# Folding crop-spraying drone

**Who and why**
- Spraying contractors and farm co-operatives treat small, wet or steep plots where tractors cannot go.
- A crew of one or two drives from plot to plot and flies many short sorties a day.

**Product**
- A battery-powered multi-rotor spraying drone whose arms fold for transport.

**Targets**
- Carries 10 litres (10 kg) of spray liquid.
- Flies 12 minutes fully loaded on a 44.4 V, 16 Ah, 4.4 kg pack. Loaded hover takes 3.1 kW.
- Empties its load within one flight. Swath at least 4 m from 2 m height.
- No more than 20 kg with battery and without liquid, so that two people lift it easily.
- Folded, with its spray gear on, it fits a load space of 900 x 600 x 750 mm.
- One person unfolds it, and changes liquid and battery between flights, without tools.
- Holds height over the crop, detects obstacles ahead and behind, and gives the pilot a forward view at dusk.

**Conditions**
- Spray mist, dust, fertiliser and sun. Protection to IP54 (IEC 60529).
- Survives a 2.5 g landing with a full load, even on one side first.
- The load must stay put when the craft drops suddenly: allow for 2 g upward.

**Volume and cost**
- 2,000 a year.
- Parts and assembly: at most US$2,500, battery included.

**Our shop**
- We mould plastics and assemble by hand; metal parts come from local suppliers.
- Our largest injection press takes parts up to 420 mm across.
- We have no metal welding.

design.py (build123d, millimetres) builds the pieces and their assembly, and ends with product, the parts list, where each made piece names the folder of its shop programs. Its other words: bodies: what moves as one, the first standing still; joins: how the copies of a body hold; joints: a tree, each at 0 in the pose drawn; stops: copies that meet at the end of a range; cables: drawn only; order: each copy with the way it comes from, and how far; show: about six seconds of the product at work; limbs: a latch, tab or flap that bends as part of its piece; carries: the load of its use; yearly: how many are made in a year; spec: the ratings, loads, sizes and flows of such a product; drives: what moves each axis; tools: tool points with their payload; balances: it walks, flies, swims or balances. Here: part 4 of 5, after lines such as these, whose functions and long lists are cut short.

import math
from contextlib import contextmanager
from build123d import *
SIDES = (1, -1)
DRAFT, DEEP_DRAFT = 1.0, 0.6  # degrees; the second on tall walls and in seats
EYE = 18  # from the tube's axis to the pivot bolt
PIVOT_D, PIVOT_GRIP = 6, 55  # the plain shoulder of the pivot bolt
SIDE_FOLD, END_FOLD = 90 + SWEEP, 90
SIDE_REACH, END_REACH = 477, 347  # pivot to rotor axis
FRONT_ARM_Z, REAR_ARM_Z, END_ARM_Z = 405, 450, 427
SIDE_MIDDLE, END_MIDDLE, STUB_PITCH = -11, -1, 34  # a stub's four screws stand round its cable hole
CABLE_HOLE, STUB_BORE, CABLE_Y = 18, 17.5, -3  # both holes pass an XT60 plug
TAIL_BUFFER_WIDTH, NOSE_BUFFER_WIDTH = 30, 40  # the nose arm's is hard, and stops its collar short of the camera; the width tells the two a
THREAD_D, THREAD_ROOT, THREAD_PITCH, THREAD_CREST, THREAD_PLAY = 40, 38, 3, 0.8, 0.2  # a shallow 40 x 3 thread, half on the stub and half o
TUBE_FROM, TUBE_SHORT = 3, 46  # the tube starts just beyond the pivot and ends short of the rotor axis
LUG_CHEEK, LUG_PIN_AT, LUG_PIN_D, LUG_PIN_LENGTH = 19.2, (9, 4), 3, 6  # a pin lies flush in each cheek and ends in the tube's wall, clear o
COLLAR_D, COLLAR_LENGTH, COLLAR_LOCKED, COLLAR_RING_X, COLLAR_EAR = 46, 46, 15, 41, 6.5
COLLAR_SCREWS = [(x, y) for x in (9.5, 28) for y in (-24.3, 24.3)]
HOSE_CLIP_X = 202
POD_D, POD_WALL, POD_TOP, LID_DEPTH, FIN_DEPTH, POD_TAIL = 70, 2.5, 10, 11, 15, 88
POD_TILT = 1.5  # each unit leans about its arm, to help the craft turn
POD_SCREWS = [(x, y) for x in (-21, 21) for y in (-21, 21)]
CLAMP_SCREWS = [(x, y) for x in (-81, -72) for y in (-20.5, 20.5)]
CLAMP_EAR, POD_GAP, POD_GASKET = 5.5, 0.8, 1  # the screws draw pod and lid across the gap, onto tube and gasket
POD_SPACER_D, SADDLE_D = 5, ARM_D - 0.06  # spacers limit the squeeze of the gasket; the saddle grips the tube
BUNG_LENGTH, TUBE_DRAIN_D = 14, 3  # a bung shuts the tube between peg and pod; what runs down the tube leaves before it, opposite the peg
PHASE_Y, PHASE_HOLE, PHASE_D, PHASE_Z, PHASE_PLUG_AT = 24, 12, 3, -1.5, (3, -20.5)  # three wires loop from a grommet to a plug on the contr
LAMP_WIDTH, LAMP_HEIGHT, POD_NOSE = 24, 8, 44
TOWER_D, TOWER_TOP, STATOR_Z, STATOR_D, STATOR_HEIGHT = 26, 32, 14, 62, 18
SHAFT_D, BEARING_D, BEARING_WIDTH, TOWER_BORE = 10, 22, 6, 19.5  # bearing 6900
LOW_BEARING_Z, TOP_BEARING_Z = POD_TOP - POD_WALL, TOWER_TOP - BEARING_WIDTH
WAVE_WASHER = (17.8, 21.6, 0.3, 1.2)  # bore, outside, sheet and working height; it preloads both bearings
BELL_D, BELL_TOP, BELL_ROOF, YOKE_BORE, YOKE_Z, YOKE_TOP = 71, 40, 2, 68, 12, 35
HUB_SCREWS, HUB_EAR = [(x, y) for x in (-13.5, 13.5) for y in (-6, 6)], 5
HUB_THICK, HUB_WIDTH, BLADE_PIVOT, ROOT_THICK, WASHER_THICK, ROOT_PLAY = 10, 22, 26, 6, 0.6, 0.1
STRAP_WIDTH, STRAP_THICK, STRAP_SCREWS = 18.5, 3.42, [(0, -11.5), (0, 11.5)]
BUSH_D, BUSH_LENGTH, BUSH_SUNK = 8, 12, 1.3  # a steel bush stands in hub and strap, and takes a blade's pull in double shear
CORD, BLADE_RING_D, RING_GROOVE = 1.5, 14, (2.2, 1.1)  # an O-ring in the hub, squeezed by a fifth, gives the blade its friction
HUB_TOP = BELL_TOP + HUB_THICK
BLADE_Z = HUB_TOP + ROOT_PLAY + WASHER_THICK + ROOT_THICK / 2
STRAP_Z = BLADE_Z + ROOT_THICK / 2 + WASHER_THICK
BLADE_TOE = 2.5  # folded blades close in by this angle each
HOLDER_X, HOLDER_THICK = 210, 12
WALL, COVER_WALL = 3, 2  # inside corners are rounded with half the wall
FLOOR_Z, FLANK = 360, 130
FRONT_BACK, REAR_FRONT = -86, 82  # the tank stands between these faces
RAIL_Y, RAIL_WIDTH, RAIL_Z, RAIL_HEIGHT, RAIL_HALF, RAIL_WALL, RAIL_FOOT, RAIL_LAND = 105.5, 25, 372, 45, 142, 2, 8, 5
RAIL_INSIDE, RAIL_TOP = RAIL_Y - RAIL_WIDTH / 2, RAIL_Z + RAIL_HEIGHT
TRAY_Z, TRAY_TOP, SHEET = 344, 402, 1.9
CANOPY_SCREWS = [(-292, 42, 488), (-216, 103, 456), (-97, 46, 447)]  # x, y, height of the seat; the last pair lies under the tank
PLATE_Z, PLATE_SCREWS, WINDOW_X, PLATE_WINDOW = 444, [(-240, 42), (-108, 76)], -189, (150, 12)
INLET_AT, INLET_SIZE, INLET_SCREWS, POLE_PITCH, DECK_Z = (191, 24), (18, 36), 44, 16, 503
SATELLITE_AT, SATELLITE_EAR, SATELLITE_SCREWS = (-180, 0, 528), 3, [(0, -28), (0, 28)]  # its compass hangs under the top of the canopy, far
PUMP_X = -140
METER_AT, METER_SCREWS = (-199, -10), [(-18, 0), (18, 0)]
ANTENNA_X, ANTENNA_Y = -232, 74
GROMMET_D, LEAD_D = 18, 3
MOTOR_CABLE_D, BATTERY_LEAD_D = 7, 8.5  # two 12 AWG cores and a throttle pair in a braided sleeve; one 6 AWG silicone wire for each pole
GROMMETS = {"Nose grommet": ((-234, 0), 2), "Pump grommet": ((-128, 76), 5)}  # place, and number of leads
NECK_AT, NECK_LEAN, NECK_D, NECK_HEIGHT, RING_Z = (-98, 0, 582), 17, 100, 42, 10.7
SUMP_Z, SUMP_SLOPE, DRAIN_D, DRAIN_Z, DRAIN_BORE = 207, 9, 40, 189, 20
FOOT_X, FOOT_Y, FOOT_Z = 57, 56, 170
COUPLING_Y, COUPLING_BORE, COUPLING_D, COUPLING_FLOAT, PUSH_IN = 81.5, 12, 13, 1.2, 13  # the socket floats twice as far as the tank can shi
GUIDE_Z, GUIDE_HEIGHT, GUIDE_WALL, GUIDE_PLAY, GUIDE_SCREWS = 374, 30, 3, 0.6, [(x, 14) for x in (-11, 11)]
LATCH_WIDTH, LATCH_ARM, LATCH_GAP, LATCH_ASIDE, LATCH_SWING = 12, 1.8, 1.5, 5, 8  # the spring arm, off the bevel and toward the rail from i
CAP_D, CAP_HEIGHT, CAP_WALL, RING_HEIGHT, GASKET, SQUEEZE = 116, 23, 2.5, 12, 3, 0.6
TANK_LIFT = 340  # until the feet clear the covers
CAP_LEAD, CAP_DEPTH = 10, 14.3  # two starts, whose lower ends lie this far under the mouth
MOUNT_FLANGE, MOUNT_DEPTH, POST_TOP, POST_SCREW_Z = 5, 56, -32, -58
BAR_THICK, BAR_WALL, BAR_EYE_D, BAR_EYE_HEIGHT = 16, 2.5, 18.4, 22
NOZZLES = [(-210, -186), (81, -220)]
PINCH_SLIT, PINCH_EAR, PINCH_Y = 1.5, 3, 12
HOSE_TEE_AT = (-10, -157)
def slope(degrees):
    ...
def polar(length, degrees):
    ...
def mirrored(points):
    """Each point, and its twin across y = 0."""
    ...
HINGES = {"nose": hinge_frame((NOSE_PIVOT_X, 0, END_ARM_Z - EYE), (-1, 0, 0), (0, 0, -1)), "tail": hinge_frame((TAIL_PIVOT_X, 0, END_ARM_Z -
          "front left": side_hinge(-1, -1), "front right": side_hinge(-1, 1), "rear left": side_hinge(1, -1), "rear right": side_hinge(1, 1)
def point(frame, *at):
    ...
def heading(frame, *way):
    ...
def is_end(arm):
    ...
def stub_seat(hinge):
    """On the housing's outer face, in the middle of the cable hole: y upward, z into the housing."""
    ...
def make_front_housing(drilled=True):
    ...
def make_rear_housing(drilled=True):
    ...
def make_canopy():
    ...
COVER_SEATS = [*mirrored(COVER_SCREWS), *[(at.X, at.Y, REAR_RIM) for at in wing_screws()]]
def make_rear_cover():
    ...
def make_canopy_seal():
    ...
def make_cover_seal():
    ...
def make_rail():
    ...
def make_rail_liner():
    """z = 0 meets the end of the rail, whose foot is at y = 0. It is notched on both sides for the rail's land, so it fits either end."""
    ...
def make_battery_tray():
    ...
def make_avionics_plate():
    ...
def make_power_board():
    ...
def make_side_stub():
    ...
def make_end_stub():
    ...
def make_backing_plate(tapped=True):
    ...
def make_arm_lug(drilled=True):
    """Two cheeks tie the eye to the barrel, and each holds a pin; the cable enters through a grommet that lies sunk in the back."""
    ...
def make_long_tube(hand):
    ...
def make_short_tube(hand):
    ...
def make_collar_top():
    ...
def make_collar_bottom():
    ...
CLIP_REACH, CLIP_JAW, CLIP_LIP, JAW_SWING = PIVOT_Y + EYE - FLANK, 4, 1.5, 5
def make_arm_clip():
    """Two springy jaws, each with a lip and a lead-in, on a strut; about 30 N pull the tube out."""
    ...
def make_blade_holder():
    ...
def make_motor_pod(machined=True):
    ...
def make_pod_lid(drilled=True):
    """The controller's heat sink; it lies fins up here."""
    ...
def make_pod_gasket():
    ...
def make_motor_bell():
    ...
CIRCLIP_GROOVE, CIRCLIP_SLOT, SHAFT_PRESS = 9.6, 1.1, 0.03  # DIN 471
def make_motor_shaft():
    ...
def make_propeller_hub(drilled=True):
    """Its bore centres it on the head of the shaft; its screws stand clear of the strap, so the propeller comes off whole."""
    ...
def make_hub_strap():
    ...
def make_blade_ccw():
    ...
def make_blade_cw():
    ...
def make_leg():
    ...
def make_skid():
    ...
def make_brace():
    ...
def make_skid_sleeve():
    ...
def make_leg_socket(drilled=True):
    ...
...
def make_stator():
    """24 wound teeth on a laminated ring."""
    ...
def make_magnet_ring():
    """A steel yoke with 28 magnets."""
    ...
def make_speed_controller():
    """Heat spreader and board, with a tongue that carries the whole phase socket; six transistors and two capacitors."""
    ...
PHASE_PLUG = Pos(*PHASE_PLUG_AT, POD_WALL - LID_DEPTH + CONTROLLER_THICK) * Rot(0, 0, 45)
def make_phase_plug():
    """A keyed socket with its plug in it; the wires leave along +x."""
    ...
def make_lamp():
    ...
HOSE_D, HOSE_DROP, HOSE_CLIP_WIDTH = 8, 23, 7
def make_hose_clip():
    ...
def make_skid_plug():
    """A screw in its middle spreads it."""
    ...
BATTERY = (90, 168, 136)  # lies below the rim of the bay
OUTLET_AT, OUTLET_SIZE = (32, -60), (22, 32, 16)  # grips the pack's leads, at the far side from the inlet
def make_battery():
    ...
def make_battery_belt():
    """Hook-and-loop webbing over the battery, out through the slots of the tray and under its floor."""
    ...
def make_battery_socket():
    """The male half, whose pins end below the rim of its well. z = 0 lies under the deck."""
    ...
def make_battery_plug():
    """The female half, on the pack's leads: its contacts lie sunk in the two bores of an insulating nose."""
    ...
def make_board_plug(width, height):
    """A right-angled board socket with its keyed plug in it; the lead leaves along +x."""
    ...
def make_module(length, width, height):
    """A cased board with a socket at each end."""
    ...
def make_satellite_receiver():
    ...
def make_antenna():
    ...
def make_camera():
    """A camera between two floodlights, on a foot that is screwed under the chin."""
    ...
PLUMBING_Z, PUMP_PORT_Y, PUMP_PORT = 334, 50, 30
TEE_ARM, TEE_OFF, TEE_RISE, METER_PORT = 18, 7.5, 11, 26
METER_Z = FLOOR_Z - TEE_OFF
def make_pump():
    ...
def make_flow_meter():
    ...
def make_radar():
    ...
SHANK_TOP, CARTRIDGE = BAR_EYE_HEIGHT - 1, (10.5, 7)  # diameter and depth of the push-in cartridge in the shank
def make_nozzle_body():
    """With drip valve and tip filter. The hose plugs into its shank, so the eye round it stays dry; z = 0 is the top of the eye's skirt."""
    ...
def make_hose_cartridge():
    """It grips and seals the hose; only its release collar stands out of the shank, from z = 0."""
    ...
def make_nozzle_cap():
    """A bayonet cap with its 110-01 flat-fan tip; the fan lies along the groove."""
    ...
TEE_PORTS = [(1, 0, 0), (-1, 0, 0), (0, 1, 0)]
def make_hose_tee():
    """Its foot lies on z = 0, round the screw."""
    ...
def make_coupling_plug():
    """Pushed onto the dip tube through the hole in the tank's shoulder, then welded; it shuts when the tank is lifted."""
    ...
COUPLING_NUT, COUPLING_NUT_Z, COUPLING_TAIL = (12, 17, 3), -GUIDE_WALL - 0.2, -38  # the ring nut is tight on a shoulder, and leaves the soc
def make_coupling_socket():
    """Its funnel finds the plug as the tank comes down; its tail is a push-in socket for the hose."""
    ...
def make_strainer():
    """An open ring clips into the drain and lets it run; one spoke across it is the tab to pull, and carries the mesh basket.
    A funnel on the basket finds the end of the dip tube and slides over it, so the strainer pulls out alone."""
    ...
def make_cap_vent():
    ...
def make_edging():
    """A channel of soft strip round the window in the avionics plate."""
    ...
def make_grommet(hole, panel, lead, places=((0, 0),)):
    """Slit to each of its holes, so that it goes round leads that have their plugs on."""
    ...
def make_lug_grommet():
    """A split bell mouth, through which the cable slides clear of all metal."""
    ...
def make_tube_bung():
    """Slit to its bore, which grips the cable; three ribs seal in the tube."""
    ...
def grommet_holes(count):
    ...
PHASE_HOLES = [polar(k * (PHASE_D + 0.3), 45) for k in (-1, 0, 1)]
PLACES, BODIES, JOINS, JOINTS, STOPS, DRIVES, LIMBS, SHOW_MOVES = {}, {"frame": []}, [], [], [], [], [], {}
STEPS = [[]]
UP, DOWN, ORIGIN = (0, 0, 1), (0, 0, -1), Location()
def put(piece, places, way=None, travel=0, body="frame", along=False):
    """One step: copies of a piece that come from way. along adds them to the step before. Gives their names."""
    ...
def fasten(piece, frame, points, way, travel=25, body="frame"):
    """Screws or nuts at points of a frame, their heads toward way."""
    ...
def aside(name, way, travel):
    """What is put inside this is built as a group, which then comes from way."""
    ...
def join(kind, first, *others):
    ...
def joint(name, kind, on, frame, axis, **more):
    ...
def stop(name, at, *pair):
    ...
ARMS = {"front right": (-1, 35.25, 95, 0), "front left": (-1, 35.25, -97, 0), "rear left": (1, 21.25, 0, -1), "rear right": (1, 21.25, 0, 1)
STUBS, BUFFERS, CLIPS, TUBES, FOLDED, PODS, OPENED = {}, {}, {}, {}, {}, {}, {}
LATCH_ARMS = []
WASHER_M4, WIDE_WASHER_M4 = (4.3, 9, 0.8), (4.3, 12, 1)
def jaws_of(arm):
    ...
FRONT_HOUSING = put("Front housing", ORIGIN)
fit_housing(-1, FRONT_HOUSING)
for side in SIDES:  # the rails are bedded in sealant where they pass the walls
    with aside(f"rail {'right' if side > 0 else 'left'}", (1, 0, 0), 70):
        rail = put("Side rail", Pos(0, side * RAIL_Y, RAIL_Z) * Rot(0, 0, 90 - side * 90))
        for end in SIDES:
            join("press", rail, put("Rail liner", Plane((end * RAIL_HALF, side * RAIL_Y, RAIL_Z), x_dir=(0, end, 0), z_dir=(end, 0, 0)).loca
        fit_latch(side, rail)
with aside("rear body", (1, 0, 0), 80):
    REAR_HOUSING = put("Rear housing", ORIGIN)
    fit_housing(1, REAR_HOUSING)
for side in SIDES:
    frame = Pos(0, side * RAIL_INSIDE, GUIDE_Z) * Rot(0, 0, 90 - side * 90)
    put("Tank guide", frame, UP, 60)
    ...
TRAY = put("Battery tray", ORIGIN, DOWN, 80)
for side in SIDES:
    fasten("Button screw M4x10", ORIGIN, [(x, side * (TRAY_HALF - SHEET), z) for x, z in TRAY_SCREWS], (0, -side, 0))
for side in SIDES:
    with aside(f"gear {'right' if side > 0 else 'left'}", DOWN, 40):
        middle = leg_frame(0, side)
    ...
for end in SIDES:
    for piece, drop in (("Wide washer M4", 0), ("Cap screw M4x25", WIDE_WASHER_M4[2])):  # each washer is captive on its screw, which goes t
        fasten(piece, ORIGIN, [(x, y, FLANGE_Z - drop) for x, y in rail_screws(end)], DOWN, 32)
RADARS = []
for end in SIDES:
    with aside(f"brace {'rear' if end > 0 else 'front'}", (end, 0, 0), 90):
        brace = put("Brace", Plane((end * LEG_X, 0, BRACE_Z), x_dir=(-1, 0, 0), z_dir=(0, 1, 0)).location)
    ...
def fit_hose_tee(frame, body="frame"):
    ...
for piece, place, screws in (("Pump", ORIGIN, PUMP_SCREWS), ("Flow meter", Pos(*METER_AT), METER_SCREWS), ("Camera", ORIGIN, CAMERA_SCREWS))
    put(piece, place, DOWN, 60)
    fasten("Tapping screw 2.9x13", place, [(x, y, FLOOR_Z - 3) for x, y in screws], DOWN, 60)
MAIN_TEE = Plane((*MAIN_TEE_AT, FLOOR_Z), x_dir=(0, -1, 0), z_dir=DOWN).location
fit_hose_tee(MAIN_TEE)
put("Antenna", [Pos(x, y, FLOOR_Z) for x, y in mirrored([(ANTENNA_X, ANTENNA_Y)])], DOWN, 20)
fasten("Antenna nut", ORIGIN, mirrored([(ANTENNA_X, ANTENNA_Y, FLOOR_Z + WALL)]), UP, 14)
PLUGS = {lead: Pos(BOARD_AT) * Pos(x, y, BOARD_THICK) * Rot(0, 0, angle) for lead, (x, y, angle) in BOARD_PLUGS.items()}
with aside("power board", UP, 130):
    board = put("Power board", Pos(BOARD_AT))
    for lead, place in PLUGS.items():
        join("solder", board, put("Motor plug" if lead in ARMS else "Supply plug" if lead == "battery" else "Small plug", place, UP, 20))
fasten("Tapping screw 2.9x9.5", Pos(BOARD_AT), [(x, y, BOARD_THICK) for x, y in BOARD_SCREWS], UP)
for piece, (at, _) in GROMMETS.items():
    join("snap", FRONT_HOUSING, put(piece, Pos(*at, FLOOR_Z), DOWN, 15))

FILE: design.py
def fit_motor(arm, pod):
    """The lower bearing is pressed into the pod by its outer ring, the top one onto the shaft by its inner ring.
    The top one then slides into the pod, while a sleeve backs the lower inner ring: no ball takes the press."""
    rotor, up, down = f"{arm} rotor", heading(pod, *UP), heading(pod, *DOWN)
    turning = pod * Rot(0, 0, ARMS[arm][2])

    def bearing(z):
        return put("Bearing outer ring", pod * Pos(0, 0, z), down, 30, arm), put("Bearing inner ring", pod * Pos(0, 0, z), body=rotor, along=True)

    with aside(f"{arm} motor", up, 50):
        housing = put("Motor pod", pod, body=arm)
        join("snap", housing, put("Phase grommet", pod * Pos(0, PHASE_Y, POD_TOP - POD_WALL), down, 15, arm))
        low_outer, low_inner = bearing(LOW_BEARING_Z)
        join("press", housing, low_outer)
        stator = put("Stator", pod * Pos(0, 0, STATOR_Z), up, 30, arm)
        join("glue", housing, stator)
        put("Wave washer", pod * Pos(0, 0, TOP_BEARING_Z - WAVE_WASHER[3]), up, 20, arm)
        with aside(f"{arm} bell", up, 40):
            bell = put("Motor bell", turning, body=rotor)
            shaft, magnets = put("Motor shaft", turning, up, 40, rotor), put("Magnet ring", turning, down, 40, rotor)
            join("press", shaft, bell, bearing(TOP_BEARING_Z)[1], low_inner)
            put("Bearing spacer", pod * Pos(0, 0, LOW_BEARING_Z + BEARING_WIDTH), down, 30, rotor)
            join("glue", bell, magnets)
        join("snap", shaft, put("Circlip", turning * Pos(0, 0, LOW_BEARING_Z - 1), down, 15, rotor))
    DRIVES.append({"joint": rotor, "by": [stator, magnets], "rated": 1.6, "peak": 3, "speed": 6300 * 6})
    return housing


def fit_spray_bar(arm, pod):
    down = heading(pod, *DOWN)
    with aside(f"{arm} bar", down, 70):
        bar = put("Spray bar", pod, body=arm)
        join("weld", bar, put("Bar cover", pod * Pos(0, BAR_THICK / 2, 0), heading(pod, 0, 1, 0), 20, arm))
        for (x, z), outward in zip(NOZZLES, (180, 0)):
            seat, pinch, ear = pod * Pos(x, 0, z - BAR_EYE_HEIGHT / 2), pod * Pos(pinch_at(x, z)), PINCH_SLIT / 2 + PINCH_EAR
            with aside(f"{arm} {'inner' if outward else 'outer'} nozzle", down, 40):
                nozzle = put("Nozzle body", seat * Rot(0, 0, outward), body=arm)
                put("Nozzle cap", seat, body=arm, along=True)
                join("press", nozzle, put("Hose cartridge", seat * Pos(0, 0, SHANK_TOP), -down, 15, arm))
            join("clamp", bar, nozzle)
            fasten("Button screw M3x12", pinch, [(ear, 0, 0)], (1, 0, 0), 15, arm)
            fasten("Lock nut M3", pinch, [(-ear, 0, 0)], (-1, 0, 0), 8, arm)
        fit_hose_tee(bar_tee(pod), arm)
    fasten("Tapping screw 2.9x13", pod, [(0, 11.5 + (POST_SCREW_Z + FIN_DEPTH + MOUNT_FLANGE) * slope(DEEP_DRAFT) + 0.03, POST_SCREW_Z)], (0, 1, 0), body=arm)


def bar_tee(pod):
    return pod * Pos(HOSE_TEE_AT[0], -BAR_THICK / 2, HOSE_TEE_AT[1]) * Rot(90, 0, 0)


def fit_arm(arm):
    hand, turns, _, _ = ARMS[arm]
    parked = COLLAR_LOCKED + turns * THREAD_PITCH
    hinge, collar, sprays = HINGES[arm], f"{arm} collar", arm.startswith("front")
    fold, reach = (END_FOLD, END_REACH) if is_end(arm) else (SIDE_FOLD, SIDE_REACH)
    pivot = hinge * Pos(0, EYE, 0)
    frame = FOLDED[arm] = pivot * Rot(0, 0, fold) * Pos(0, -EYE, 0)
    upright = frame * Rot(90 if is_end(arm) else 0 if heading(hinge, *UP).Z > 0 else 180, 0, 0)
    pod = PODS[arm] = upright * Pos(reach, 0, 0) * Rot(hand * POD_TILT, 0, 0)
    out, up = heading(frame, 1, 0, 0), heading(pod, *UP)
    with aside(arm, heading(frame, 0, -1, 0), 130):
        tube = TUBES[arm] = put(("Short tube" if is_end(arm) else "Long tube") + " CW" * (hand < 0), frame, body=arm)
        lug = put("Arm lug", frame, -out, 40, arm)
        join("glue", lug, tube)
        for way in SIDES:
            join("press", lug, *fasten("Lug pin", frame, [(*LUG_PIN_AT, way * (LUG_CHEEK - LUG_PIN_LENGTH))], (0, 0, way), 15, arm))
        join("snap", lug, put("Lug grommet", frame, -out, 15, arm))
        join("press", tube, put("Tube bung", frame * Pos(reach - TUBE_SHORT - BUNG_LENGTH, 0, 0), out, 20, arm))
        sleeve = frame * Pos(parked, 0, 0) * Rot(turns % 1 * 360, 0, 0)
        seal = put("Collar ring", sleeve * Pos(COLLAR_RING_X, 0, 0) * Rot(0, 90, 0), out, reach, collar)
        halves = [put(piece, sleeve * Rot(turn, 0, 0), heading(sleeve, 0, 0, way), 40, collar) for piece, turn, way in (("Collar bottom", 180, -1), ("Collar top", 0, 1))]
        fasten("Tapping screw 2.9x13", sleeve, [(x, y, COLLAR_EAR) for x, y in COLLAR_SCREWS], UP, body=collar)
        if sprays:
            last = put("Hose clip", upright * Pos(HOSE_CLIP_X, 0, 0), out, reach - HOSE_CLIP_X, arm)
            join("clamp", last, tube)
        housing = fit_motor(arm, pod)
        under = pod * Rot(180, 0, 0)
        with aside(f"{arm} lid", -up, 50):
            lid = put("Pod lid", under, body=arm)
            controller = put("Speed controller", pod * Pos(0, 0, POD_WALL - LID_DEPTH), up, 30, arm)
            join("glue", lid, controller)  # potted
            join("solder", controller, put("Phase plug", pod * PHASE_PLUG, up, 20, arm))
            join("glue", lid, put("Red lamp" if arm == "nose" or sprays else "Green lamp", under, up, 20, arm))
            put("Pod gasket", pod * Pos(0, 0, -POD_GASKET / 2), up, 20, arm)
            put("Pod spacer", [pod * Pos(x, y, -POD_GAP / 2) for x, y in POD_SCREWS], up, 20, arm)
        fasten("Cap screw M3x12", pod, [(x, y, CLAMP_EAR) for x, y in CLAMP_SCREWS], UP, body=arm)
        join("clamp", tube, housing, lid)
        if sprays:
            put("Post mount", under * Pos(0, 0, FIN_DEPTH), -up, 20, arm)
        fasten("Cap screw M3x25" if sprays else "Cap screw M3x20", under, [(x, y, FIN_DEPTH + MOUNT_FLANGE * sprays) for x, y in POD_SCREWS], UP, 30, arm)
        if sprays:
            fit_spray_bar(arm, pod)
    head = math.copysign(1, heading(hinge, 0, 0, 1).dot(Vector(0, -1, 0) if is_end(arm) else Vector(UP)))
    nut = fasten("Lock nut M5", pivot, [(0, 0, -head * PIVOT_GRIP / 2)], (0, 0, -head), 9)  # held in place while the bolt is driven
    if arm.startswith("rear"):  # it comes up between the housing and the front arm
        STEPS[-1][-1] = {"put": nut, "path": [[20, 0, 0], [0, -math.copysign(9, pivot.position.Y), 0], [0, 0, -120]]}
    fasten("Pivot bolt", pivot, [(0, 0, head * PIVOT_GRIP / 2)], (0, 0, head), 70)
    seat = stub_seat(arm)  # the cable's plug has passed: its grommet goes in from inside
    join("snap", FRONT_HOUSING if seat.origin.X < 0 else REAR_HOUSING, put("Arm grommet", seat.location, seat.z_dir, 18))
    first = dict.fromkeys(jaws_of(arm), JAW_SWING) if arm in CLIPS else {**OPENED["front right"], **OPENED["front left"]} if arm == "tail" else {}
    OPENED[arm] = {**first, arm: fold}
    # Folded, a side arm sits in its clip, and the nose and tail arms hang on their buffers; open
    joint(arm, "hinge", "frame", pivot, DOWN, range=[0, fold], holds_by=[CLIPS[arm], tube] if arm in CLIPS else "hand", after=first)
    stop(arm, fold, lug, STUBS[arm])
    stop(arm, 0, *((tube, CLIPS[arm]) if arm in CLIPS else (lug, BUFFERS[arm])))
    out_turns = ((HOSE_CLIP_X - HOSE_CLIP_WIDTH / 2 if sprays else reach - POD_TAIL) - COLLAR_LENGTH - parked) / THREAD_PITCH
    joint(collar, "screw", arm, frame * Pos(parked, 0, 0), (-1, 0, 0), pitch=THREAD_PITCH, range=[-360 * out_turns, 360 * turns], holds_by=[seal, tube], after=OPENED[arm])
    stop(collar, 360 * turns, halves[1], STUBS[arm])
    stop(collar, -360 * out_turns, halves[0], last if sprays else housing)


def fit_propeller(arm):
    hand, _, angle, holder_side = ARMS[arm]
    pod, rotor = PODS[arm], f"{arm} rotor"
    turning, up = pod * Rot(0, 0, angle), heading(pod, *UP)
    swing, spread, pivots = 90 + BLADE_TOE, {}, [(0, side * BLADE_PIVOT) for side in (-hand, hand)]
    with aside(f"{arm} propeller", up, 30):  # built and balanced on the bench
        hub = put("Propeller hub", turning * Pos(0, 0, BELL_TOP), body=rotor)
        for piece, z in (("Blade bush", HUB_TOP - BUSH_SUNK), ("Blade ring", HUB_TOP + (ROOT_PLAY - RING_GROOVE[1]) / 2)):
            put(piece, [turning * Pos(*at, z) for at in pivots], up, 20, rotor)
        for side, at, letter in zip((-hand, hand), pivots, "AB"):
            name, root = f"{arm} blade {letter}", turning * Pos(*at, BLADE_Z)
            washer = put("Friction washer", root * Pos(0, 0, -ROOT_THICK / 2 - WASHER_THICK), up, 20, rotor)
            blade_copy = put("Blade CCW" if hand > 0 else "Blade CW", root * Rot(0, 0, 180 + side * BLADE_TOE), up, 30, name)
            put("Friction washer", root * Pos(0, 0, ROOT_THICK / 2), up, 20, rotor)
            joint(name, "hinge", rotor, root, (0, 0, -side), range=[0, 2 * swing], holds_by=[washer, blade_copy], after=OPENED[arm])
            stop(name, 0, blade_copy, hub)
            stop(name, 2 * swing, blade_copy, hub)
            spread[name] = swing
        put("Hub strap", turning * Pos(0, 0, STRAP_Z), up, 20, rotor)
        for piece, places in (("Button screw M3x12", STRAP_SCREWS), ("Blade bolt", pivots)):
            fasten(piece, turning, [(*at, STRAP_Z + STRAP_THICK) for at in places], UP, body=rotor)
    fasten("Cap screw M3x12", turning, [(x, y, BELL_TOP + HUB_EAR) for x, y in HUB_SCREWS], UP, 35, rotor)
    joint(rotor, "hinge", arm, pod, (0, 0, hand), after={**OPENED[arm], **spread})
    SHOW_MOVES.setdefault("blades", {}).update(spread)
    if holder_side:
        frame = pod * Plane((-HOLDER_X - HOLDER_THICK * (holder_side > 0), 0, 0), x_dir=(0, holder_side, 0), z_dir=(holder_side, 0, 0)).location
        holder = put("Blade holder", frame, heading(frame, -1, 0, 0), 90, f"{arm} holder")
        # A holder grips its arm's tube, and is pulled off and laid aside before the arm opens; it is listed on the frame
        joint(f"{arm} holder", "slide", "frame", frame, (-1, 0, 0), range=[0, 130 if is_end(arm) else 600], loose=True, holds_by=[holder, TUBES[arm]])
        SHOW_MOVES.setdefault("holders", {})[f"{arm} holder"] = JOINTS[-1]["range"][1]


for arm in ARMS:
    fit_arm(arm)
INLET = Pos(*INLET_AT, DECK_Z - COVER_WALL)
join("glue", REAR_HOUSING, put("Cover seal", ORIGIN, UP, 30))
with aside("rear cover", UP, 60):
    put("Rear cover", ORIGIN)
    put("Battery socket", INLET, DOWN, 40)
    fasten("Cap screw M3x6", INLET, [(0, side * INLET_SCREWS / 2, COVER_WALL) for side in SIDES], UP)
fasten("Tapping screw 2.9x9.5", ORIGIN, [(x, y, z + COVER_WALL) for x, y, z in COVER_SEATS], UP, 30)
# The motor cables and battery leads are now plugged into the power board, and the bay is closed over them
MODULES = {"Flight controller": (-148, 0, 48, 73, 22), "Power module": (-148, -60, 54, 35, 15), "CAN hub": (-148, 60, 54, 35, 13), "Radio receiver": (-217, -27, 36, 48, 13)}  # x, y and sizes
MODULE_Z = PLATE_Z + SHEET
plate = put("Avionics plate", Pos(0, 0, PLATE_Z), UP, 70)
join("snap", plate, put("Edging", Pos(0, 0, PLATE_Z), UP, 15))
fasten("Tapping screw 2.9x9.5", ORIGIN, [(x, y, MODULE_Z) for x, y in mirrored(PLATE_SCREWS)], UP)
join("glue", plate, *[put(piece, Pos(*size[:2], MODULE_Z), UP, 60) for piece, size in MODULES.items()])  # on damping tape
join("glue", FRONT_HOUSING, put("Canopy seal", ORIGIN, UP, 90))
with aside("canopy", UP, 90):
    put("Canopy", ORIGIN)
    put("Satellite receiver", Pos(SATELLITE_AT), DOWN, 110)
    fasten("Tapping screw 2.9x13", Pos(SATELLITE_AT), [(*at, 0) for at in SATELLITE_SCREWS], DOWN)

fasten("Tapping screw 2.9x9.5", ORIGIN, [(x, y, z + COVER_WALL) for x, y, z in mirrored(CANOPY_SCREWS)], UP, 40)
for arm in sorted(ARMS, key=lambda name: name != "front left"):
    fit_propeller(arm)
CAP, DRAIN_CAP = (mouth * Pos(0, 0, GASKET - SQUEEZE) for mouth in (MOUTH, DRAIN))
# Both latches lock the tank on its seat, and are freed in turn: a freed corner rises past its hook. Off its seat the tank hangs by its handle; let go, it falls back and latches
joint("tank", "slide", "frame", Pos(0, 0, RAIL_TOP), UP, range=[0, TANK_LIFT], comes_out=True, after={arm["name"]: LATCH_SWING for arm in LATCH_ARMS}, holds_by="hand")
with aside("tank", UP, TANK_LIFT):
    TANK = put("Tank", ORIGIN, body="tank")
    join("weld", TANK, *put("Tank foot", [Pos(x * FOOT_X, side * FOOT_Y, FOOT_Z) * Rot(0, 0, 90 - side * 90) for x in SIDES for side in SIDES], DOWN, 20, "tank"))
    dip_tube = put("Dip tube", ORIGIN, body="tank")  # it is lowered through the neck, moved across, and stood upright
    STEPS[-1][-1].update(turn={"at": [-260, 0, 420], "axis": [0, -1, 0], "angle": NECK_LEAN},
                         path=[list(move) for move in ((0, -46, 0), heading(NECK, -58, 0, 0), heading(NECK, 0, 0, 200), heading(NECK, 0, 25, 200))])
    plug = put("Coupling plug", Pos(0, COUPLING_Y, PLUG_Z), DOWN, 220, "tank")
    join("press", plug, dip_tube)
    join("weld", TANK, plug)
    join("snap", TANK, put("Strainer", Pos(0, 0, DRAIN_Z), DOWN, 50, "tank"))
    join("snap", TANK, put("Tether ring", NECK * Pos(0, 0, RING_Z), heading(NECK, *UP), 50, "tank"))
    for name, piece, gasket, frame in (("drain", "Drain cap", "Drain gasket", DRAIN_CAP), ("cap", "Filler cap", "Cap gasket", CAP)):
        with aside(name, heading(frame, *UP), 2.5 * CAP_LEAD):
            cap = put(piece, frame, body=name)
            join("press", cap, put(gasket, frame * Pos(0, 0, -GASKET), heading(frame, *DOWN), 30, name))
            if name == "cap":
                join("snap", cap, put("Cap vent", CAP * Pos(0, 0, CAP_WALL + 3), heading(NECK, *UP), 15, name))
        STEPS[-1][-1].update(lead=CAP_LEAD, at=list(frame.position))
        joint(name, "screw", "tank", frame, UP, pitch=CAP_LEAD, range=[0, 2.5 * 360], comes_out=True)
stop("tank", 0, TANK, "Side rail-1")
BATTERY_AT = Pos(REAR_FRONT + 2 + BATTERY[0] / 2, 0, TRAY_Z + SHEET)
battery = put("Battery", BATTERY_AT, UP, 180)
join("rests", battery, TRAY)
join("tie", put("Battery belt", ORIGIN), battery)  # shut by hook and loop
STEPS[-1][-1]["in_place"] = "threaded"
join("press", "Battery socket-1", put("Battery plug", INLET, UP, 20))  # held by its sprung contacts and pulled by hand


# ---------------------------------------------------------------- Cables and hoses

CABLES = []
SOCKET_Z, LOOM_Z = MODULE_Z + 6, 420


def run(body, radius, *corners):
    """Points and headings along a polyline whose corners are rounded."""
    points = [Vector(corner) for corner in corners]
    ways = [(b - a).normalized() for a, b in zip(points, points[1:])]
    marks = [(points[0], ways[0])]
    for corner, before, after in zip(points[1:], ways, ways[1:]):
        lead = radius * slope(before.get_angle(after) / 2)
        marks += [(corner - before * lead, before), (corner + after * lead, after)]
    marks.append((points[-1], ways[-1]))
    return [[body, list(at), list(way)] for k, (at, way) in enumerate(marks) if k == 0 or (at - marks[k - 1][0]).length > 1]


def cable(d, *runs, finish="black rubber"):
    CABLES.append({"d": d, "finish": finish, "through": [mark for marks in runs for mark in marks]})


def lead(d, *corners, body="frame", finish="black rubber"):
    cable(d, run(body, 3.1 * d, *corners), finish=finish)


def from_plug(name, straight, across=0):
    """Where a lead leaves its plug on the power board, and a corner further on."""
    return [point(PLUGS[name], 18 + length, across, 7 if name == "battery" else 4 if name in ARMS else 3) for length in (0, straight)]


def up_through(grommet, hole, *heights):
    """Corners above and below one hole of a grommet in the floor."""
    (x, y), count = GROMMETS[grommet]
    dx, dy = grommet_holes(count)[hole]
    return [(x + dx, y + dy, z) for z in heights]


def behind_seat_at(arm, depth):
    return stub_seat(arm).offset(depth).origin


def to_module(name, end, y):
    """A corner before a module's front (-1) or rear (1) socket, and the socket."""
    x, _, length, _, _ = MODULES[name]
    return [(x + end * (length / 2 + 1.5 + gap), y, SOCKET_Z) for gap in (11.5, 0)]


def through_window(name, end, y):
    return [(WINDOW_X, y, LOOM_Z), (WINDOW_X, y, SOCKET_Z), to_module(name, end, y)[1]]


LOW_IN_RAIL, MIDDLE_IN_RAIL, HIGH_IN_RAIL = 386, 396, 407
TWIST_AT, TWIST_R, TWIST_PITCH = (RAIL_Y + 1.5, (LOW_IN_RAIL + MIDDLE_IN_RAIL) / 2), 4.6, 120  # of the battery leads in the right rail
CABLE_IN_LUG, HINGE_LOOP, SNAKE = -1, 4, (55, 7)  # y in the lug's grommet, where the bend round the pivot begins, and half wave and swing of the slack
MOTOR_ROUTES = {
    **{f"front {hand}": [*from_plug(f"front {hand}", 10), behind_seat_at(f"front {hand}", 19)] for hand in ("left", "right")},
    **{f"rear {hand}": [*from_plug(f"rear {hand}", 9), (-171, y, HIGH_IN_RAIL), (163, y, HIGH_IN_RAIL), behind_seat_at(f"rear {hand}", 24)] for hand, y in (("left", -103), ("right", 103))},
    "nose": [*from_plug("nose", 22.5), (-95.5, 0, END_ARM_Z - END_MIDDLE)],
    "tail": [*from_plug("tail", 8), (-165, -RAIL_Y, MIDDLE_IN_RAIL), (150, -RAIL_Y, MIDDLE_IN_RAIL), (191, -RAIL_Y, 410), (189, 0, END_ARM_Z - END_MIDDLE + 1), behind_seat_at("tail", 10)]}
for arm, route in MOTOR_ROUTES.items():
    pod, hinge = PODS[arm], HINGES[arm]
    # The bung grips the cable at the pod. It snakes in the tube, which takes up its slack as it slides through the lug's grommet when the arm opens
    in_stub = [] if is_end(arm) else [behind_seat_at(arm, -9), point(hinge, -HINGE_LOOP - 6, CABLE_IN_LUG, 0)]
    waves = range(30 + SNAKE[0], (END_REACH if is_end(arm) else SIDE_REACH) - POD_TAIL - 30, SNAKE[0])
    in_tube = [(HINGE_LOOP, CABLE_IN_LUG), (30, CABLE_IN_LUG), *[(x, SNAKE[1] * (-1) ** k) for k, x in enumerate(waves)]]
    cable(MOTOR_CABLE_D, run("frame", 21.5, *route, *in_stub, point(hinge, -HINGE_LOOP, CABLE_IN_LUG, 0)),
          run(arm, 60, *[point(FOLDED[arm], x, y, 0) for x, y in in_tube], point(pod, -POD_TAIL, 0, 0), point(pod, -22, 0, 0)))
    for k, (x, y) in enumerate(PHASE_HOLES, -1):  # phases, with a little slack to lift the lid
        y, end = PHASE_Y + y, point(PHASE_PLUG, 7, -k * (PHASE_D + 0.3), 3.4)
        corner = (x + y + end.X - end.Y) / 2
        lead(PHASE_D, *[point(pod, *at) for at in ((x, y, STATOR_Z - 2.4), (x, y, PHASE_Z), (corner, x + y - corner, PHASE_Z), end)], body=arm)
    lead(1.5, point(pod, 25, 0, -6), point(pod, POD_NOSE - 8, 0, -5), body=arm)  # lamp
    y, top = {"front left": -15, "rear left": -11, "tail": -7, "nose": 7, "rear right": 11, "front right": 15}[arm], point(PLUGS[arm], 14, 0, 7.6)
    lead(1.6, top, top + (0, 0, 14), *through_window("Flight controller", -1, y), finish="white plastic")  # throttle
for side, z, straight, swing, finish in ((1, MIDDLE_IN_RAIL, 8, (-166, 58), "#c0281e rubber"), (-1, LOW_IN_RAIL, 13, (-172, 66), "black rubber")):  # plus and minus
    y = side * POLE_PITCH / 2
    twist = [Vector(TWIST_PITCH * k / 8, *TWIST_AT) + (0, *polar(side * TWIST_R, 90 - 45 * k)) for k in range(-8, 9)]  # two turns, so that their fields cancel at the compass
    lead(BATTERY_LEAD_D, *from_plug("battery", straight, y), (*swing, z), (swing[0], RAIL_Y, z), (-135, RAIL_Y, z), *twist, (135, RAIL_Y, z), (150, RAIL_Y, z), (191, RAIL_Y, z + 20),
         (INLET_AT[0], INLET_AT[1] + y, z + 40), point(INLET, 0, y, -20), finish=finish)
    # The pack's own leads lie on it in a loop, about 170 and 220 mm long, so the plug is pulled and laid aside with the belt still shut
    heel, outlet = point(INLET, -INLET_SIZE[0] / 2 - 3, y, 10), point(BATTERY_AT, OUTLET_AT[0] - OUTLET_SIZE[0] / 2, OUTLET_AT[1] - y, BATTERY[2] + OUTLET_SIZE[2] / 2)
    turn = REAR_FRONT + 16 - side * 6
    lead(BATTERY_LEAD_D, heel, heel - (10, 0, 0), (turn, heel.Y, outlet.Z + 6), (turn, outlet.Y, outlet.Z), outlet)
lead(3, *from_plug("power module", 14), (-104, -31, LOOM_Z), *through_window("Power module", -1, -60))
for module, side in (("Power module", -1), ("CAN hub", 1)):
    lead(3, *to_module(module, 1, side * 60)[::-1], (-108, side * 20, SOCKET_Z), to_module("Flight controller", 1, side * 20)[1])
lead(3, to_module("Radio receiver", 1, -22)[1], to_module("Flight controller", -1, -22)[1])
lead(3, to_module("Power module", -1, -51)[1], (-182, -51, SOCKET_Z), (-192, -42, SOCKET_Z), to_module("Radio receiver", 1, -42)[1])
satellite = Vector(SATELLITE_AT) + (-22, 0, 5)  # its lead has slack, so that the canopy lifts far enough to unplug it
lead(3, satellite, satellite - (14, 0, 0), (-270, 25, 490), (-258, 25, SOCKET_Z), to_module("Flight controller", -1, 25)[1])
for side, y in ((-1, -38), (1, -16)):
    lead(2, to_module("Radio receiver", -1, y)[1], (-254, y, SOCKET_Z), (-254, y, 415), (-254, side * 54, 405), (ANTENNA_X, side * ANTENNA_Y, 392), (ANTENNA_X, side * ANTENNA_Y, FLOOR_Z + 9))
lead(LEAD_D, (-256, 5, 350), *up_through("Nose grommet", 0, 350, 405), *through_window("Radio receiver", 1, -32))  # camera
lead(LEAD_D, (METER_AT[0] - 13.1, -5, 342), *up_through("Nose grommet", 1, 342, 413), *through_window("Flight controller", -1, -18.4))  # flow meter
lead(LEAD_D, (-131, PUMP_PORT_Y + 10, 349), *up_through("Pump grommet", 2, 349, 408), *through_window("Flight controller", -1, 20), finish="white plastic")  # the pump's command
lead(LEAD_D, (-125, PUMP_PORT_Y + 10, 349), *up_through("Pump grommet", 3, 349, 412), (-105, -16, 412), *from_plug("pump", 13)[::-1])
RADAR_ROUTES = [[(115, 143, 232), (115, 106, 310), (98, 92, 338), (70, 102, 350), (-70, 102, 350), (-104, 90, 344), *up_through("Pump grommet", 0, 344)],  # rear
                [(-124, 146, 232), (-122, 110, 312), *up_through("Pump grommet", 1, 338)],  # front
                [(-36, 100, 135), (-100, 146, 226), (-108, 110, 312), *up_through("Pump grommet", 4, 338)]]  # terrain
for seat, route, y in zip(RADARS, RADAR_ROUTES, (68, 64, 56)):
    lead(LEAD_D, point(seat, 43, 0, 9), point(seat, 60, 0, 9), *route, (*route[-1][:2], LOOM_Z + y - 56), (WINDOW_X, y, LOOM_Z + y - 56), *through_window("CAN hub", -1, y)[1:])
cable(3, run("tank", 18, point(CAP, TETHER_EYE[0] - 5, 0, -25), point(CAP, -94, 0, -13), point(CAP, -83, 0, 27), point(CAP, -55, 0, 21)), run("cap", 18, point(CAP, -20, 0, 9), point(CAP, -8, 0, 7)))

CLEAR_HOSE, HOSE_BEND = "clear", 3 * HOSE_D


def hose(*corners, body="frame"):
    cable(HOSE_D, run(body, HOSE_BEND, *corners), finish=CLEAR_HOSE)


def tee_port(frame, port, beyond=0):
    return point(frame, *(Vector(0, TEE_RISE, TEE_OFF) + Vector(TEE_PORTS[port]) * (TEE_ARM + beyond)))


hose((0, COUPLING_Y, GUIDE_Z + GUIDE_HEIGHT + COUPLING_TAIL + PUSH_IN), (0, COUPLING_Y, 352), (0, 106, 322), (-85, 106, 326), (-85, PUMP_PORT_Y, PLUMBING_Z), (PUMP_X + PUMP_PORT, PUMP_PORT_Y, PLUMBING_Z))
hose((PUMP_X - PUMP_PORT, PUMP_PORT_Y, PLUMBING_Z), (METER_AT[0], PUMP_PORT_Y, PLUMBING_Z), (METER_AT[0], METER_AT[1] + METER_PORT + 7.5, METER_Z), (METER_AT[0], METER_AT[1] + METER_PORT, METER_Z))
hose((METER_AT[0], METER_AT[1] - METER_PORT, METER_Z), tee_port(MAIN_TEE, 1))
for arm, side, start in (("front left", -1, [tee_port(MAIN_TEE, 0), tee_port(MAIN_TEE, 0, 15), (-214, -135, 356)]),
                         ("front right", 1, [tee_port(MAIN_TEE, 2), tee_port(MAIN_TEE, 2, 25.5), (-241, 0, 326), (-208, 90, 342), (-214, 135, 356)])):
    pod, tee, clip = PODS[arm], bar_tee(PODS[arm]), point(FOLDED[arm], HOSE_CLIP_X, 0, 0) - (0, 0, HOSE_DROP)
    cable(HOSE_D, run("frame", HOSE_BEND, *start, (-208, side * 160, 352)),
          run(arm, 80, (-110, side * 196, 348), clip - (18, 0, 0), clip + (45, 0, 0), point(pod, -150, -10, -25), tee_port(tee, 2, 100), tee_port(tee, 2)), finish=CLEAR_HOSE)
    for port, (x, z), arch in zip((1, 0), NOZZLES, (90, 26)):
        hose(tee_port(tee, port), tee_port(tee, port, arch), point(pod, x, 0, z + 42), point(pod, x, 0, z - BAR_EYE_HEIGHT / 2 + SHANK_TOP - PUSH_IN), body=arm)

# ---------------------------------------------------------------- Pieces

NYLON, DARK = "PA6-GF30", "#222225 plastic"
BLACK_PAINT, ANODISED = "#1b1b1d paint", "#202023 anodised"
FASTENERS = {**{f"Tapping screw {size}": f"TAPPING {size}" for size in ("2.9x9.5", "2.9x13")},
             **{f"Cap screw {size}": f"ISO4762 {size}" for size in ("M3x6", "M3x8", "M3x12", "M3x20", "M3x25", "M4x20", "M4x25")},
             **{f"Button screw {size}": f"ISO7380 {size}" for size in ("M3x12", "M4x10")}, "Blade bolt": "ISO7380 M5x20"}


def made(folder, material, finish, **more):
    return {"folder": folder, "material": material, "finish": finish, **more}


def bought(name, finish, grams, material="ABS", **more):
    return {"bought": name, "finish": finish, "material": material, "grams": grams, **more}


def thread(male, d, pitch, start, end):
    return {"male": male, "d": d, "pitch": pitch, "from": list(start), "to": list(end)}


MOTOR = "frameless outrunner motor 6218, 150 KV, 44.4 V, 2.4 kW peak"
NOZZLE = "spray nozzle with drip valve, filter and 110-01 flat-fan tip, plain 13 mm shank"
HOSE_TEE = "push-in tee for 8 mm hose, 10 bar"
FIRST_NOZZLE = PODS["front left"] * Pos(NOZZLES[0][0], 0, NOZZLES[0][1])
PIECES = {
    "Front housing": made("front_housing", NYLON, DARK), "Rear housing": made("rear_housing", NYLON, DARK),
    "Canopy": made("canopy", "ASA", "white plastic"), "Rear cover": made("rear_cover", "ASA", "white plastic"),
    "Side rail": made("rail", "aluminium 6063-T6", ANODISED), "Battery tray": made("battery_tray", "aluminium 5052-H32", ANODISED),
    "Avionics plate": made("avionics_plate", "aluminium 5052-H32", ANODISED), "Power board": made("power_board", "FR4", "green"),
    "Side stub": made("side_stub", NYLON, DARK), "End stub": made("end_stub", NYLON, DARK),
    "Arm lug": made("arm_lug", "aluminium A380", BLACK_PAINT), "Arm clip": made("arm_clip", "PA6", DARK),
    **{f"{piece}{hand}": bought(f"roll-wrapped 3K carbon fibre tube 30 x 27, {reach - TUBE_SHORT - TUBE_FROM} long, supplied cut and drilled", "#2a2a2e plastic", grams, "carbon fibre")
       for piece, reach, grams in (("Long tube", SIDE_REACH, 89), ("Short tube", END_REACH, 62)) for hand in ("", " CW")},
    "Backing plate": made("backing_plate", "aluminium 6061-T6", "aluminium"), "Rail liner": made("rail_liner", "TPE", "black rubber"),
    "Collar top": made("collar_top", NYLON, DARK), "Collar bottom": made("collar_bottom", NYLON, DARK),
    "Motor pod": made("motor_pod", "aluminium A380", BLACK_PAINT), "Pod lid": made("pod_lid", "aluminium A380", BLACK_PAINT), "Pod gasket": made("pod_gasket", "rubber EPDM", "black rubber"),
    "Motor bell": made("motor_bell", "aluminium 6061-T6", ANODISED), "Motor shaft": made("motor_shaft", "stainless steel 303", "stainless steel"),
    "Propeller hub": made("propeller_hub", "aluminium A380", BLACK_PAINT), "Hub strap": made("hub_strap", "aluminium 6061-T6", ANODISED),
    "Blade CCW": made("blade_ccw", NYLON, "#2c2c30 plastic"), "Blade CW": made("blade_cw", NYLON, "#2c2c30 plastic"), "Blade holder": made("blade_holder", "foam", "#2c2c2e foam"),
    "Leg": made("leg", "aluminium 6061-T6", ANODISED), "Skid": made("skid", "aluminium 6061-T6", ANODISED), "Brace": made("brace", "aluminium 6061-T6", ANODISED),
    "Leg socket": made("leg_socket", NYLON, DARK), "Skid sleeve": made("skid_sleeve", "foam", "#2c2c2e foam"),
    "Skid tee outer": made("skid_tee_outer", NYLON, DARK), "Skid tee inner": made("skid_tee_inner", NYLON, DARK),
    "Brace tee outer": made("brace_tee_outer", NYLON, DARK), "Brace tee inner": made("brace_tee_inner", NYLON, DARK),
    "Radar bracket": made("radar_bracket", "aluminium 6063-T6", ANODISED),
    "Tank": made("tank", "HDPE", "#f0f0f2 plastic"), "Tank foot": made("tank_foot", "HDPE", "#3a3436 plastic"), "Tank guide": made("tank_guide", NYLON, DARK),
    "Tank latch": made("tank_latch", NYLON, DARK), "Dip tube": made("dip_tube", "stainless steel 304", "stainless steel"),
    "Filler cap": made("filler_cap", "PP", DARK), "Tether ring": made("tether_ring", "PP", DARK), "Drain cap": made("drain_cap", "PP", DARK),
    "Cap gasket": made("cap_gasket", "rubber EPDM", "black rubber"), "Drain gasket": made("drain_gasket", "rubber EPDM", "black rubber"),
    "Post mount": made("post_mount", NYLON, DARK), "Spray bar": made("spray_bar", NYLON, DARK), "Bar cover": made("bar_cover", NYLON, DARK),
    **{piece: {"bought": name, "finish": "stainless steel", "material": "stainless steel 304"} for piece, name in
       {**FASTENERS, "Lock nut M3": "ISO10511 M3", "Lock nut M5": "ISO7040 M5", "Antenna nut": "ISO4035 M6", "Washer M4": "ISO7089 M4", "Lug pin": "ISO2338 3x6"}.items()},
    "Wide washer M4": bought("large washer ISO 7093 for M4, 4.3 x 12 x 1", "stainless steel", 0.8, "stainless steel 304"),
    "Compression limiter": bought("compression limiter for M4, bore 4.5, outside 6.5, 16 long", "stainless steel", 2.2, "stainless steel 303"),
    "Bearing outer ring": {"bought": "BEARING 6900"}, "Bearing inner ring": {"bought": "BEARING 6900"},
    **{piece: {"bought": f"ORING {size}", "material": "rubber EPDM"} for piece, size in (("Collar ring", "29x2"), ("Blade ring", "14x1.5"))},
    "Circlip": bought("shaft circlip DIN 471 10 x 1, groove 9.6 x 1.1", "stainless steel", 0.4, "stainless spring steel 301"),
    "Coupling nut": bought("knurled ring nut M12 x 1", DARK, 1, "acetal (POM)", threads=[thread(False, 12, 1, (0, 0, 0), (0, 0, COUPLING_NUT[2]))]),
    "Pivot bolt": bought("shoulder screw 6 x 55, M5", "stainless steel", 16, "stainless steel 304", threads=[thread(True, 5, 0.8, (0, 0, -PIVOT_GRIP), (0, 0, -PIVOT_GRIP - 9.5))]),
    "Pivot bush": bought("flanged bronze bush 6 x 8 x 5, flange 12 x 1", "brass", 1.5, "sintered bronze"), "Buffer": bought("rubber buffer pad 30 x 14 x 10, 60 Shore A", "black rubber", 5, "rubber EPDM"),
    "Nose buffer": bought("polyurethane buffer pad 40 x 14 x 10, 55 Shore D", "black rubber", 7, "TPU"),
    "Wave washer": bought("wave spring washer for bearing 608, 21.6 x 17.8 x 0.3, 30 N", "bright steel", 0.3, "spring steel", flexible=True),
    "Bearing spacer": bought("bearing spacer sleeve, bore 10.1, outside 13, 12.5 long", "aluminium", 1.8, "aluminium 6061-T6"),
    "Friction washer": bought("nylon friction washer 8.2 x 20 x 0.6", "black plastic", 0.2, "PA6"),
    "Blade bush": bought("ground steel sleeve, bore 5.1, outside 8, 12 long", "stainless steel", 2.8, "stainless steel 420"), "Pod spacer": bought("spacer washer 3.2 x 5 x 0.8", "stainless steel", 0.1, "stainless steel 304"),
    "Stator": bought(MOTOR, "copper", 235, "copper"), "Magnet ring": bought(MOTOR, BLACK_PAINT, 120, "mild steel S235"),
    "Speed controller": bought("potted field-oriented speed controller, 14S 80 A, with 12 V lamp output", "black plastic", 65), "Phase plug": bought("sealed three-pole board socket with keyed plug, 60 A", "yellow plastic", 6, "PA6"),
    "Red lamp": bought("navigation lamp, LED red 12 V 1 W", "#e8605a plastic", 4, "PC"), "Green lamp": bought("navigation lamp, LED green 12 V 1 W", "#bfe8cf plastic", 4, "PC"),
    "Hose clip": bought("screw clip for a 30 mm tube and an 8 mm hose", DARK, 5, "PA6"), "Skid plug": bought("expanding end plug for tube 19 x 1.5", DARK, 4, "LDPE"),
    "Battery": bought("lithium polymer pack 12S 16 Ah 25C, 44.4 V, with 250 A slow fuse, protection board and thermistor", "#26262a plastic", 4400, "PC-ABS V0"),
    "Battery belt": bought("hook-and-loop battery strap, webbing 20 wide", "#1b1b1d fabric", 14, "fabric"),
    "Battery socket": bought("QS10 anti-spark panel inlet, male pins in a well, 180 A, 380 A peak", DARK, 36, "PA6",
                             threads=[thread(False, 3, 0.5, (0, side * INLET_SCREWS / 2, 0), (0, side * INLET_SCREWS / 2, -4)) for side in SIDES]),
    "Battery plug": bought("QS10 anti-spark plug, shrouded female contacts, right-angled, 180 A, 380 A peak", DARK, 38, "PA6"),
    "Supply plug": bought("QS10 board socket with keyed plug, 180 A, 380 A peak", "yellow plastic", 60, "PA6"), "Motor plug": bought("XT60PW board socket with plug, 60 A", "yellow plastic", 9, "PA6"),
    "Small plug": bought("XT30PW board socket with plug, 30 A", "yellow plastic", 4, "PA6"),
    "Flight controller": bought("spraying flight controller with inertial unit, PWM pump output and flow meter input, 5 V 5 W", "#303036 plastic", 87),
    "Power module": bought("power module, 44.4 V to 5 V 3 A and 12 V 3 A, fused", "#303036 plastic", 41),
    "CAN hub": bought("CAN hub, 12 V, six ports", "#303036 plastic", 35), "Radio receiver": bought("12-channel radio and video receiver, 12 V 3 W", "#303036 plastic", 30),
    "Satellite receiver": bought("satellite receiver with compass, 5 V 0.5 W", "#303036 plastic", 45),
    "Antenna": bought("2.4 GHz rod antenna with M6 stud", DARK, 18, threads=[thread(True, 6, 1, (0, 0, 0), (0, 0, 9))]),
    "Camera": bought("forward camera with two floodlights, 12 V 6 W", DARK, 70), "Radar": bought("24 GHz radar, CAN, 12 V 2 W, IP67", "#333338 plastic", 100),
    "Pump": bought("brushless diaphragm pump with PWM driver, 44.4 V 60 W, 5 L/min, 3.5 bar", DARK, 390, "PP"), "Flow meter": bought("turbine flow meter, 0.3 to 6 L/min, 5 V", DARK, 45, "acetal (POM)"),
    "Nozzle body": bought(NOZZLE, DARK, 31, "PP"), "Nozzle cap": bought(NOZZLE, "#12a583 plastic", 8, "PP"),
    "Hose cartridge": bought("press-in push-fit cartridge for 8 mm hose, 10 bar", "#2f6fd6 plastic", 1, "acetal (POM)"),
    "Hose tee": bought(HOSE_TEE, DARK, 12, "acetal (POM)"), "Release collar": bought(HOSE_TEE, "#2f6fd6 plastic", 1, "acetal (POM)"),
    "Coupling plug": bought("dry-break coupling plug with weld flange and push-in socket for 5/16 inch tube", DARK, 6, "HDPE"),
    "Coupling socket": bought("dry-break coupling socket M12 x 1, push-in for 8 mm hose", DARK, 9, "acetal (POM)", threads=[thread(True, 12, 1, (0, 0, COUPLING_NUT_Z), (0, 0, COUPLING_TAIL))]),
    "Strainer": bought("clip-in suction strainer, 50 mesh, slides over a 5/16 inch tube", "white plastic", 5, "PP"), "Cap vent": bought("umbrella vent valve", "black rubber", 2, "rubber EPDM"),
    **{piece: bought(f"split grommet for an 18 mm hole, {count} leads of 3 mm", "black rubber", 2, "rubber EPDM") for piece, (_, count) in GROMMETS.items()},
    "Arm grommet": bought("split grommet for an 18 mm hole, one lead of 7 mm", "black rubber", 2, "rubber EPDM"),
    "Lug grommet": bought("split bell-mouth grommet for a 20 mm hole, bore 9", "black rubber", 1.5, "rubber EPDM"),
    "Tube bung": bought("split ribbed cable bung for a 27 mm bore, one lead of 7 mm", "black rubber", 8, "rubber EPDM"),
    "Phase grommet": bought("split grommet for a 12 mm hole, 3 leads of 3 mm", "black rubber", 0.7, "rubber EPDM"),
    **dict.fromkeys(("Canopy seal", "Cover seal"), bought("self-adhesive closed-cell EPDM sponge strip 3 x 3", "#1b1b1d foam", 2, "foam")),
    "Edging": bought("edge protection strip for 2 mm sheet", "black rubber", 3, "rubber EPDM")}


def copies(piece, shape):
    return [place * shape for place in PLACES[piece]]


if __name__ == "__main__":
    assembly = Compound(children=[
        *copies("Front housing", make_front_housing()),  # Front housing
        *copies("Rear housing", make_rear_housing()),  # Rear housing
        *copies("Canopy", make_canopy()),  # Canopy
        *copies("Rear cover", make_rear_cover()),  # Rear cover
        *copies("Side rail", make_rail()),  # Side rail
        *copies("Rail liner", make_rail_liner()),  # Rail liner
        *copies("Battery tray", make_battery_tray()),  # Battery tray
        *copies("Avionics plate", make_avionics_plate()),  # Avionics plate
        *copies("Power board", make_power_board()),  # Power board
        *copies("Side stub", make_side_stub()),  # Side stub
        *copies("End stub", make_end_stub()),  # End stub
        *copies("Backing plate", make_backing_plate()),  # Backing plate
        *copies("Arm lug", make_arm_lug()),  # Arm lug
        *copies("Arm clip", make_arm_clip()),  # Arm clip
        *copies("Long tube", make_long_tube(1)),  # Long tube
        *copies("Long tube CW", make_long_tube(-1)),  # Long tube CW
        *copies("Short tube", make_short_tube(1)),  # Short tube
        *copies("Short tube CW", make_short_tube(-1)),  # Short tube CW
        *copies("Collar top", make_collar_top()),  # Collar top
        *copies("Collar bottom", make_collar_bottom()),  # Collar bottom
        *copies("Motor pod", make_motor_pod()),  # Motor pod
        *copies("Pod lid", make_pod_lid()),  # Pod lid
        *copies("Pod gasket", make_pod_gasket()),  # Pod gasket
        *copies("Motor bell", make_motor_bell()),  # Motor bell
        *copies("Motor shaft", make_motor_shaft()),  # Motor shaft
        *copies("Propeller hub", make_propeller_hub()),  # Propeller hub
        *copies("Hub strap", make_hub_strap()),  # Hub strap
        *copies("Blade CCW", make_blade_ccw()),  # Blade CCW
        *copies("Blade CW", make_blade_cw()),  # Blade CW
        *copies("Blade holder", make_blade_holder()),  # Blade holder
        *copies("Leg", make_leg()),  # Leg
        *copies("Skid", make_skid()),  # Skid
        *copies("Brace", make_brace()),  # Brace
        *copies("Leg socket", make_leg_socket()),  # Leg socket
        *copies("Skid sleeve", make_skid_sleeve()),  # Skid sleeve
        *copies("Skid tee outer", make_skid_tee_outer()),  # Skid tee outer
        *copies("Skid tee inner", make_skid_tee_inner()),  # Skid tee inner
        *copies("Brace tee outer", make_brace_tee_outer()),  # Brace tee outer
        *copies("Brace tee inner", make_brace_tee_inner()),  # Brace tee inner
        *copies("Radar bracket", make_radar_bracket()),  # Radar bracket
        *copies("Tank", make_tank()),  # Tank
        *copies("Dip tube", make_dip_tube()),  # Dip tube
        *copies("Tank foot", make_tank_foot()),  # Tank foot
        *copies("Tank guide", make_tank_guide()),  # Tank guide
        *copies("Tank latch", make_tank_latch()),  # Tank latch
        *copies("Filler cap", make_filler_cap()),  # Filler cap
        *copies("Tether ring", make_tether_ring()),  # Tether ring
        *copies("Drain cap", make_drain_cap()),  # Drain cap
        *copies("Cap gasket", make_cap_gasket()),  # Cap gasket
        *copies("Drain gasket", make_drain_gasket()),  # Drain gasket

        *copies("Post mount", make_post_mount()),  # Post mount
        *copies("Spray bar", make_spray_bar()),  # Spray bar
        *copies("Bar cover", make_bar_cover()),  # Bar cover
        *copies("Stator", make_stator()),  # Stator
        *copies("Magnet ring", make_magnet_ring()),  # Magnet ring
        *copies("Bearing outer ring", ring(13.8, BEARING_D, BEARING_WIDTH)),  # Bearing outer ring
        *copies("Bearing inner ring", ring(SHAFT_D, 13.8, BEARING_WIDTH)),  # Bearing inner ring
        *copies("Bearing spacer", ring(SHAFT_D + 0.1, 13, TOP_BEARING_Z - LOW_BEARING_Z - BEARING_WIDTH)),  # Bearing spacer
        *copies("Wave washer", make_wave_washer()),  # Wave washer
        *copies("Circlip", make_circlip(CIRCLIP_GROOVE)),  # Circlip
        *copies("Coupling nut", ring(*COUPLING_NUT)),  # Coupling nut
        *copies("Speed controller", make_speed_controller()),  # Speed controller
        *copies("Phase plug", make_phase_plug()),  # Phase plug
        *copies("Red lamp", make_lamp()),  # Red lamp
        *copies("Green lamp", make_lamp()),  # Green lamp
        *copies("Friction washer", ring(BUSH_D + 0.2, 20, WASHER_THICK)),  # Friction washer
        *copies("Blade bush", ring(5.1, BUSH_D, BUSH_LENGTH)),  # Blade bush
        *copies("Pod spacer", ring(3.2, POD_SPACER_D, POD_GAP)),  # Pod spacer
        *copies("Collar ring", make_o_ring(29, 2)),  # Collar ring
        *copies("Blade ring", make_o_ring(BLADE_RING_D, CORD)),  # Blade ring
        *copies("Lug pin", make_dowel_pin()),  # Lug pin
        *copies("Pivot bush", make_pivot_bush()),  # Pivot bush
        *copies("Buffer", make_buffer(TAIL_BUFFER_WIDTH)),  # Buffer
        *copies("Nose buffer", make_buffer(NOSE_BUFFER_WIDTH)),  # Nose buffer
        *copies("Hose clip", make_hose_clip()),  # Hose clip
        *copies("Skid plug", make_skid_plug()),  # Skid plug
        *copies("Battery", make_battery()),  # Battery
        *copies("Battery socket", make_battery_socket()),  # Battery socket
        *copies("Battery plug", make_battery_plug()),  # Battery plug
        *copies("Supply plug", make_board_plug(34, 15)),  # Supply plug
        *copies("Motor plug", make_board_plug(15.5, 8)),  # Motor plug
        *copies("Small plug", make_board_plug(10, 6)),  # Small plug
        *copies("Flight controller", make_module(*MODULES["Flight controller"][2:])),  # Flight controller
        *copies("Power module", make_module(*MODULES["Power module"][2:])),  # Power module
        *copies("CAN hub", make_module(*MODULES["CAN hub"][2:])),  # CAN hub
        *copies("Radio receiver", make_module(*MODULES["Radio receiver"][2:])),  # Radio receiver
        *copies("Satellite receiver", make_satellite_receiver()),  # Satellite receiver
        *copies("Antenna", make_antenna()),  # Antenna
        *copies("Camera", make_camera()),  # Camera
        *copies("Radar", make_radar()),  # Radar
        *copies("Pump", make_pump()),  # Pump
        *copies("Flow meter", make_flow_meter()),  # Flow meter
        *copies("Nozzle body", make_nozzle_body()),  # Nozzle body
        *copies("Nozzle cap", make_nozzle_cap()),  # Nozzle cap
        *copies("Hose tee", make_hose_tee()),  # Hose tee
        *copies("Coupling plug", make_coupling_plug()),  # Coupling plug
        *copies("Coupling socket", make_coupling_socket()),  # Coupling socket
        *copies("Strainer", make_strainer()),  # Strainer
        *copies("Cap vent", make_cap_vent()),  # Cap vent
        *copies("Battery belt", make_battery_belt()),  # Battery belt
        *copies("Edging", make_edging()),  # Edging
        *copies("Canopy seal", make_canopy_seal()),  # Canopy seal
        *copies("Cover seal", make_cover_seal()),  # Cover seal
        *copies("Nose grommet", make_grommet(GROMMET_D, WALL, LEAD_D, grommet_holes(2))),  # Nose grommet
        *copies("Pump grommet", make_grommet(GROMMET_D, WALL, LEAD_D, grommet_holes(5))),  # Pump grommet
        *copies("Arm grommet", make_grommet(CABLE_HOLE, 4, MOTOR_CABLE_D)),  # Arm grommet
        *copies("Phase grommet", make_grommet(PHASE_HOLE, POD_WALL, PHASE_D, PHASE_HOLES)),  # Phase grommet
        *copies("Lug grommet", make_lug_grommet()),  # Lug grommet
        *copies("Tube bung", make_tube_bung()),  # Tube bung
        *copies("Release collar", ring(HOSE_D, 14.5, 4)),  # Release collar
        *copies("Hose cartridge", make_hose_cartridge()),  # Hose cartridge
        *copies("Washer M4", ring(*WASHER_M4)),  # Washer M4
        *copies("Wide washer M4", ring(*WIDE_WASHER_M4)),  # Wide washer M4
        *copies("Compression limiter", make_compression_limiter()),  # Compression limiter
        *copies("Lock nut M3", make_nut(3, 5.5, 2.4, 1.6)),  # Lock nut M3
        *copies("Lock nut M5", make_nut(5, 8, 4.7, 1.5)),  # Lock nut M5
        *copies("Antenna nut", make_nut(6, 10, 3)),  # Antenna nut
        *copies("Tapping screw 2.9x9.5", make_screw(FASTENERS["Tapping screw 2.9x9.5"])),  # Tapping screw 2.9x9.5
        *copies("Tapping screw 2.9x13", make_screw(FASTENERS["Tapping screw 2.9x13"])),  # Tapping screw 2.9x13
        *copies("Cap screw M3x6", make_screw(FASTENERS["Cap screw M3x6"])),  # Cap screw M3x6
        *copies("Cap screw M3x8", make_screw(FASTENERS["Cap screw M3x8"])),  # Cap screw M3x8
        *copies("Cap screw M3x12", make_screw(FASTENERS["Cap screw M3x12"])),  # Cap screw M3x12
        *copies("Cap screw M3x20", make_screw(FASTENERS["Cap screw M3x20"])),  # Cap screw M3x20
        *copies("Cap screw M3x25", make_screw(FASTENERS["Cap screw M3x25"])),  # Cap screw M3x25
        *copies("Cap screw M4x20", make_screw(FASTENERS["Cap screw M4x20"])),  # Cap screw M4x20
        *copies("Cap screw M4x25", make_screw(FASTENERS["Cap screw M4x25"])),  # Cap screw M4x25
        *copies("Button screw M3x12", make_screw(FASTENERS["Button screw M3x12"])),  # Button screw M3x12
        *copies("Button screw M4x10", make_screw(FASTENERS["Button screw M4x10"])),  # Button screw M4x10
        *copies("Pivot bolt", make_pivot_bolt()),  # Pivot bolt
        *copies("Blade bolt", make_screw(FASTENERS["Blade bolt"])),  # Blade bolt
    ])

product = {
    "name": "Folding crop sprayer",
    "yearly": 2000,
    "pieces": PIECES,
    "bodies": BODIES,
    "joins": JOINS,
    "joints": JOINTS,
    "stops": STOPS,
    "limbs": LIMBS + LATCH_ARMS,
    "drives": DRIVES,
    "tools": [{"on": TANK, "at": [-10, 0, 420], "payload_kg": 10}],
    "balances": True,
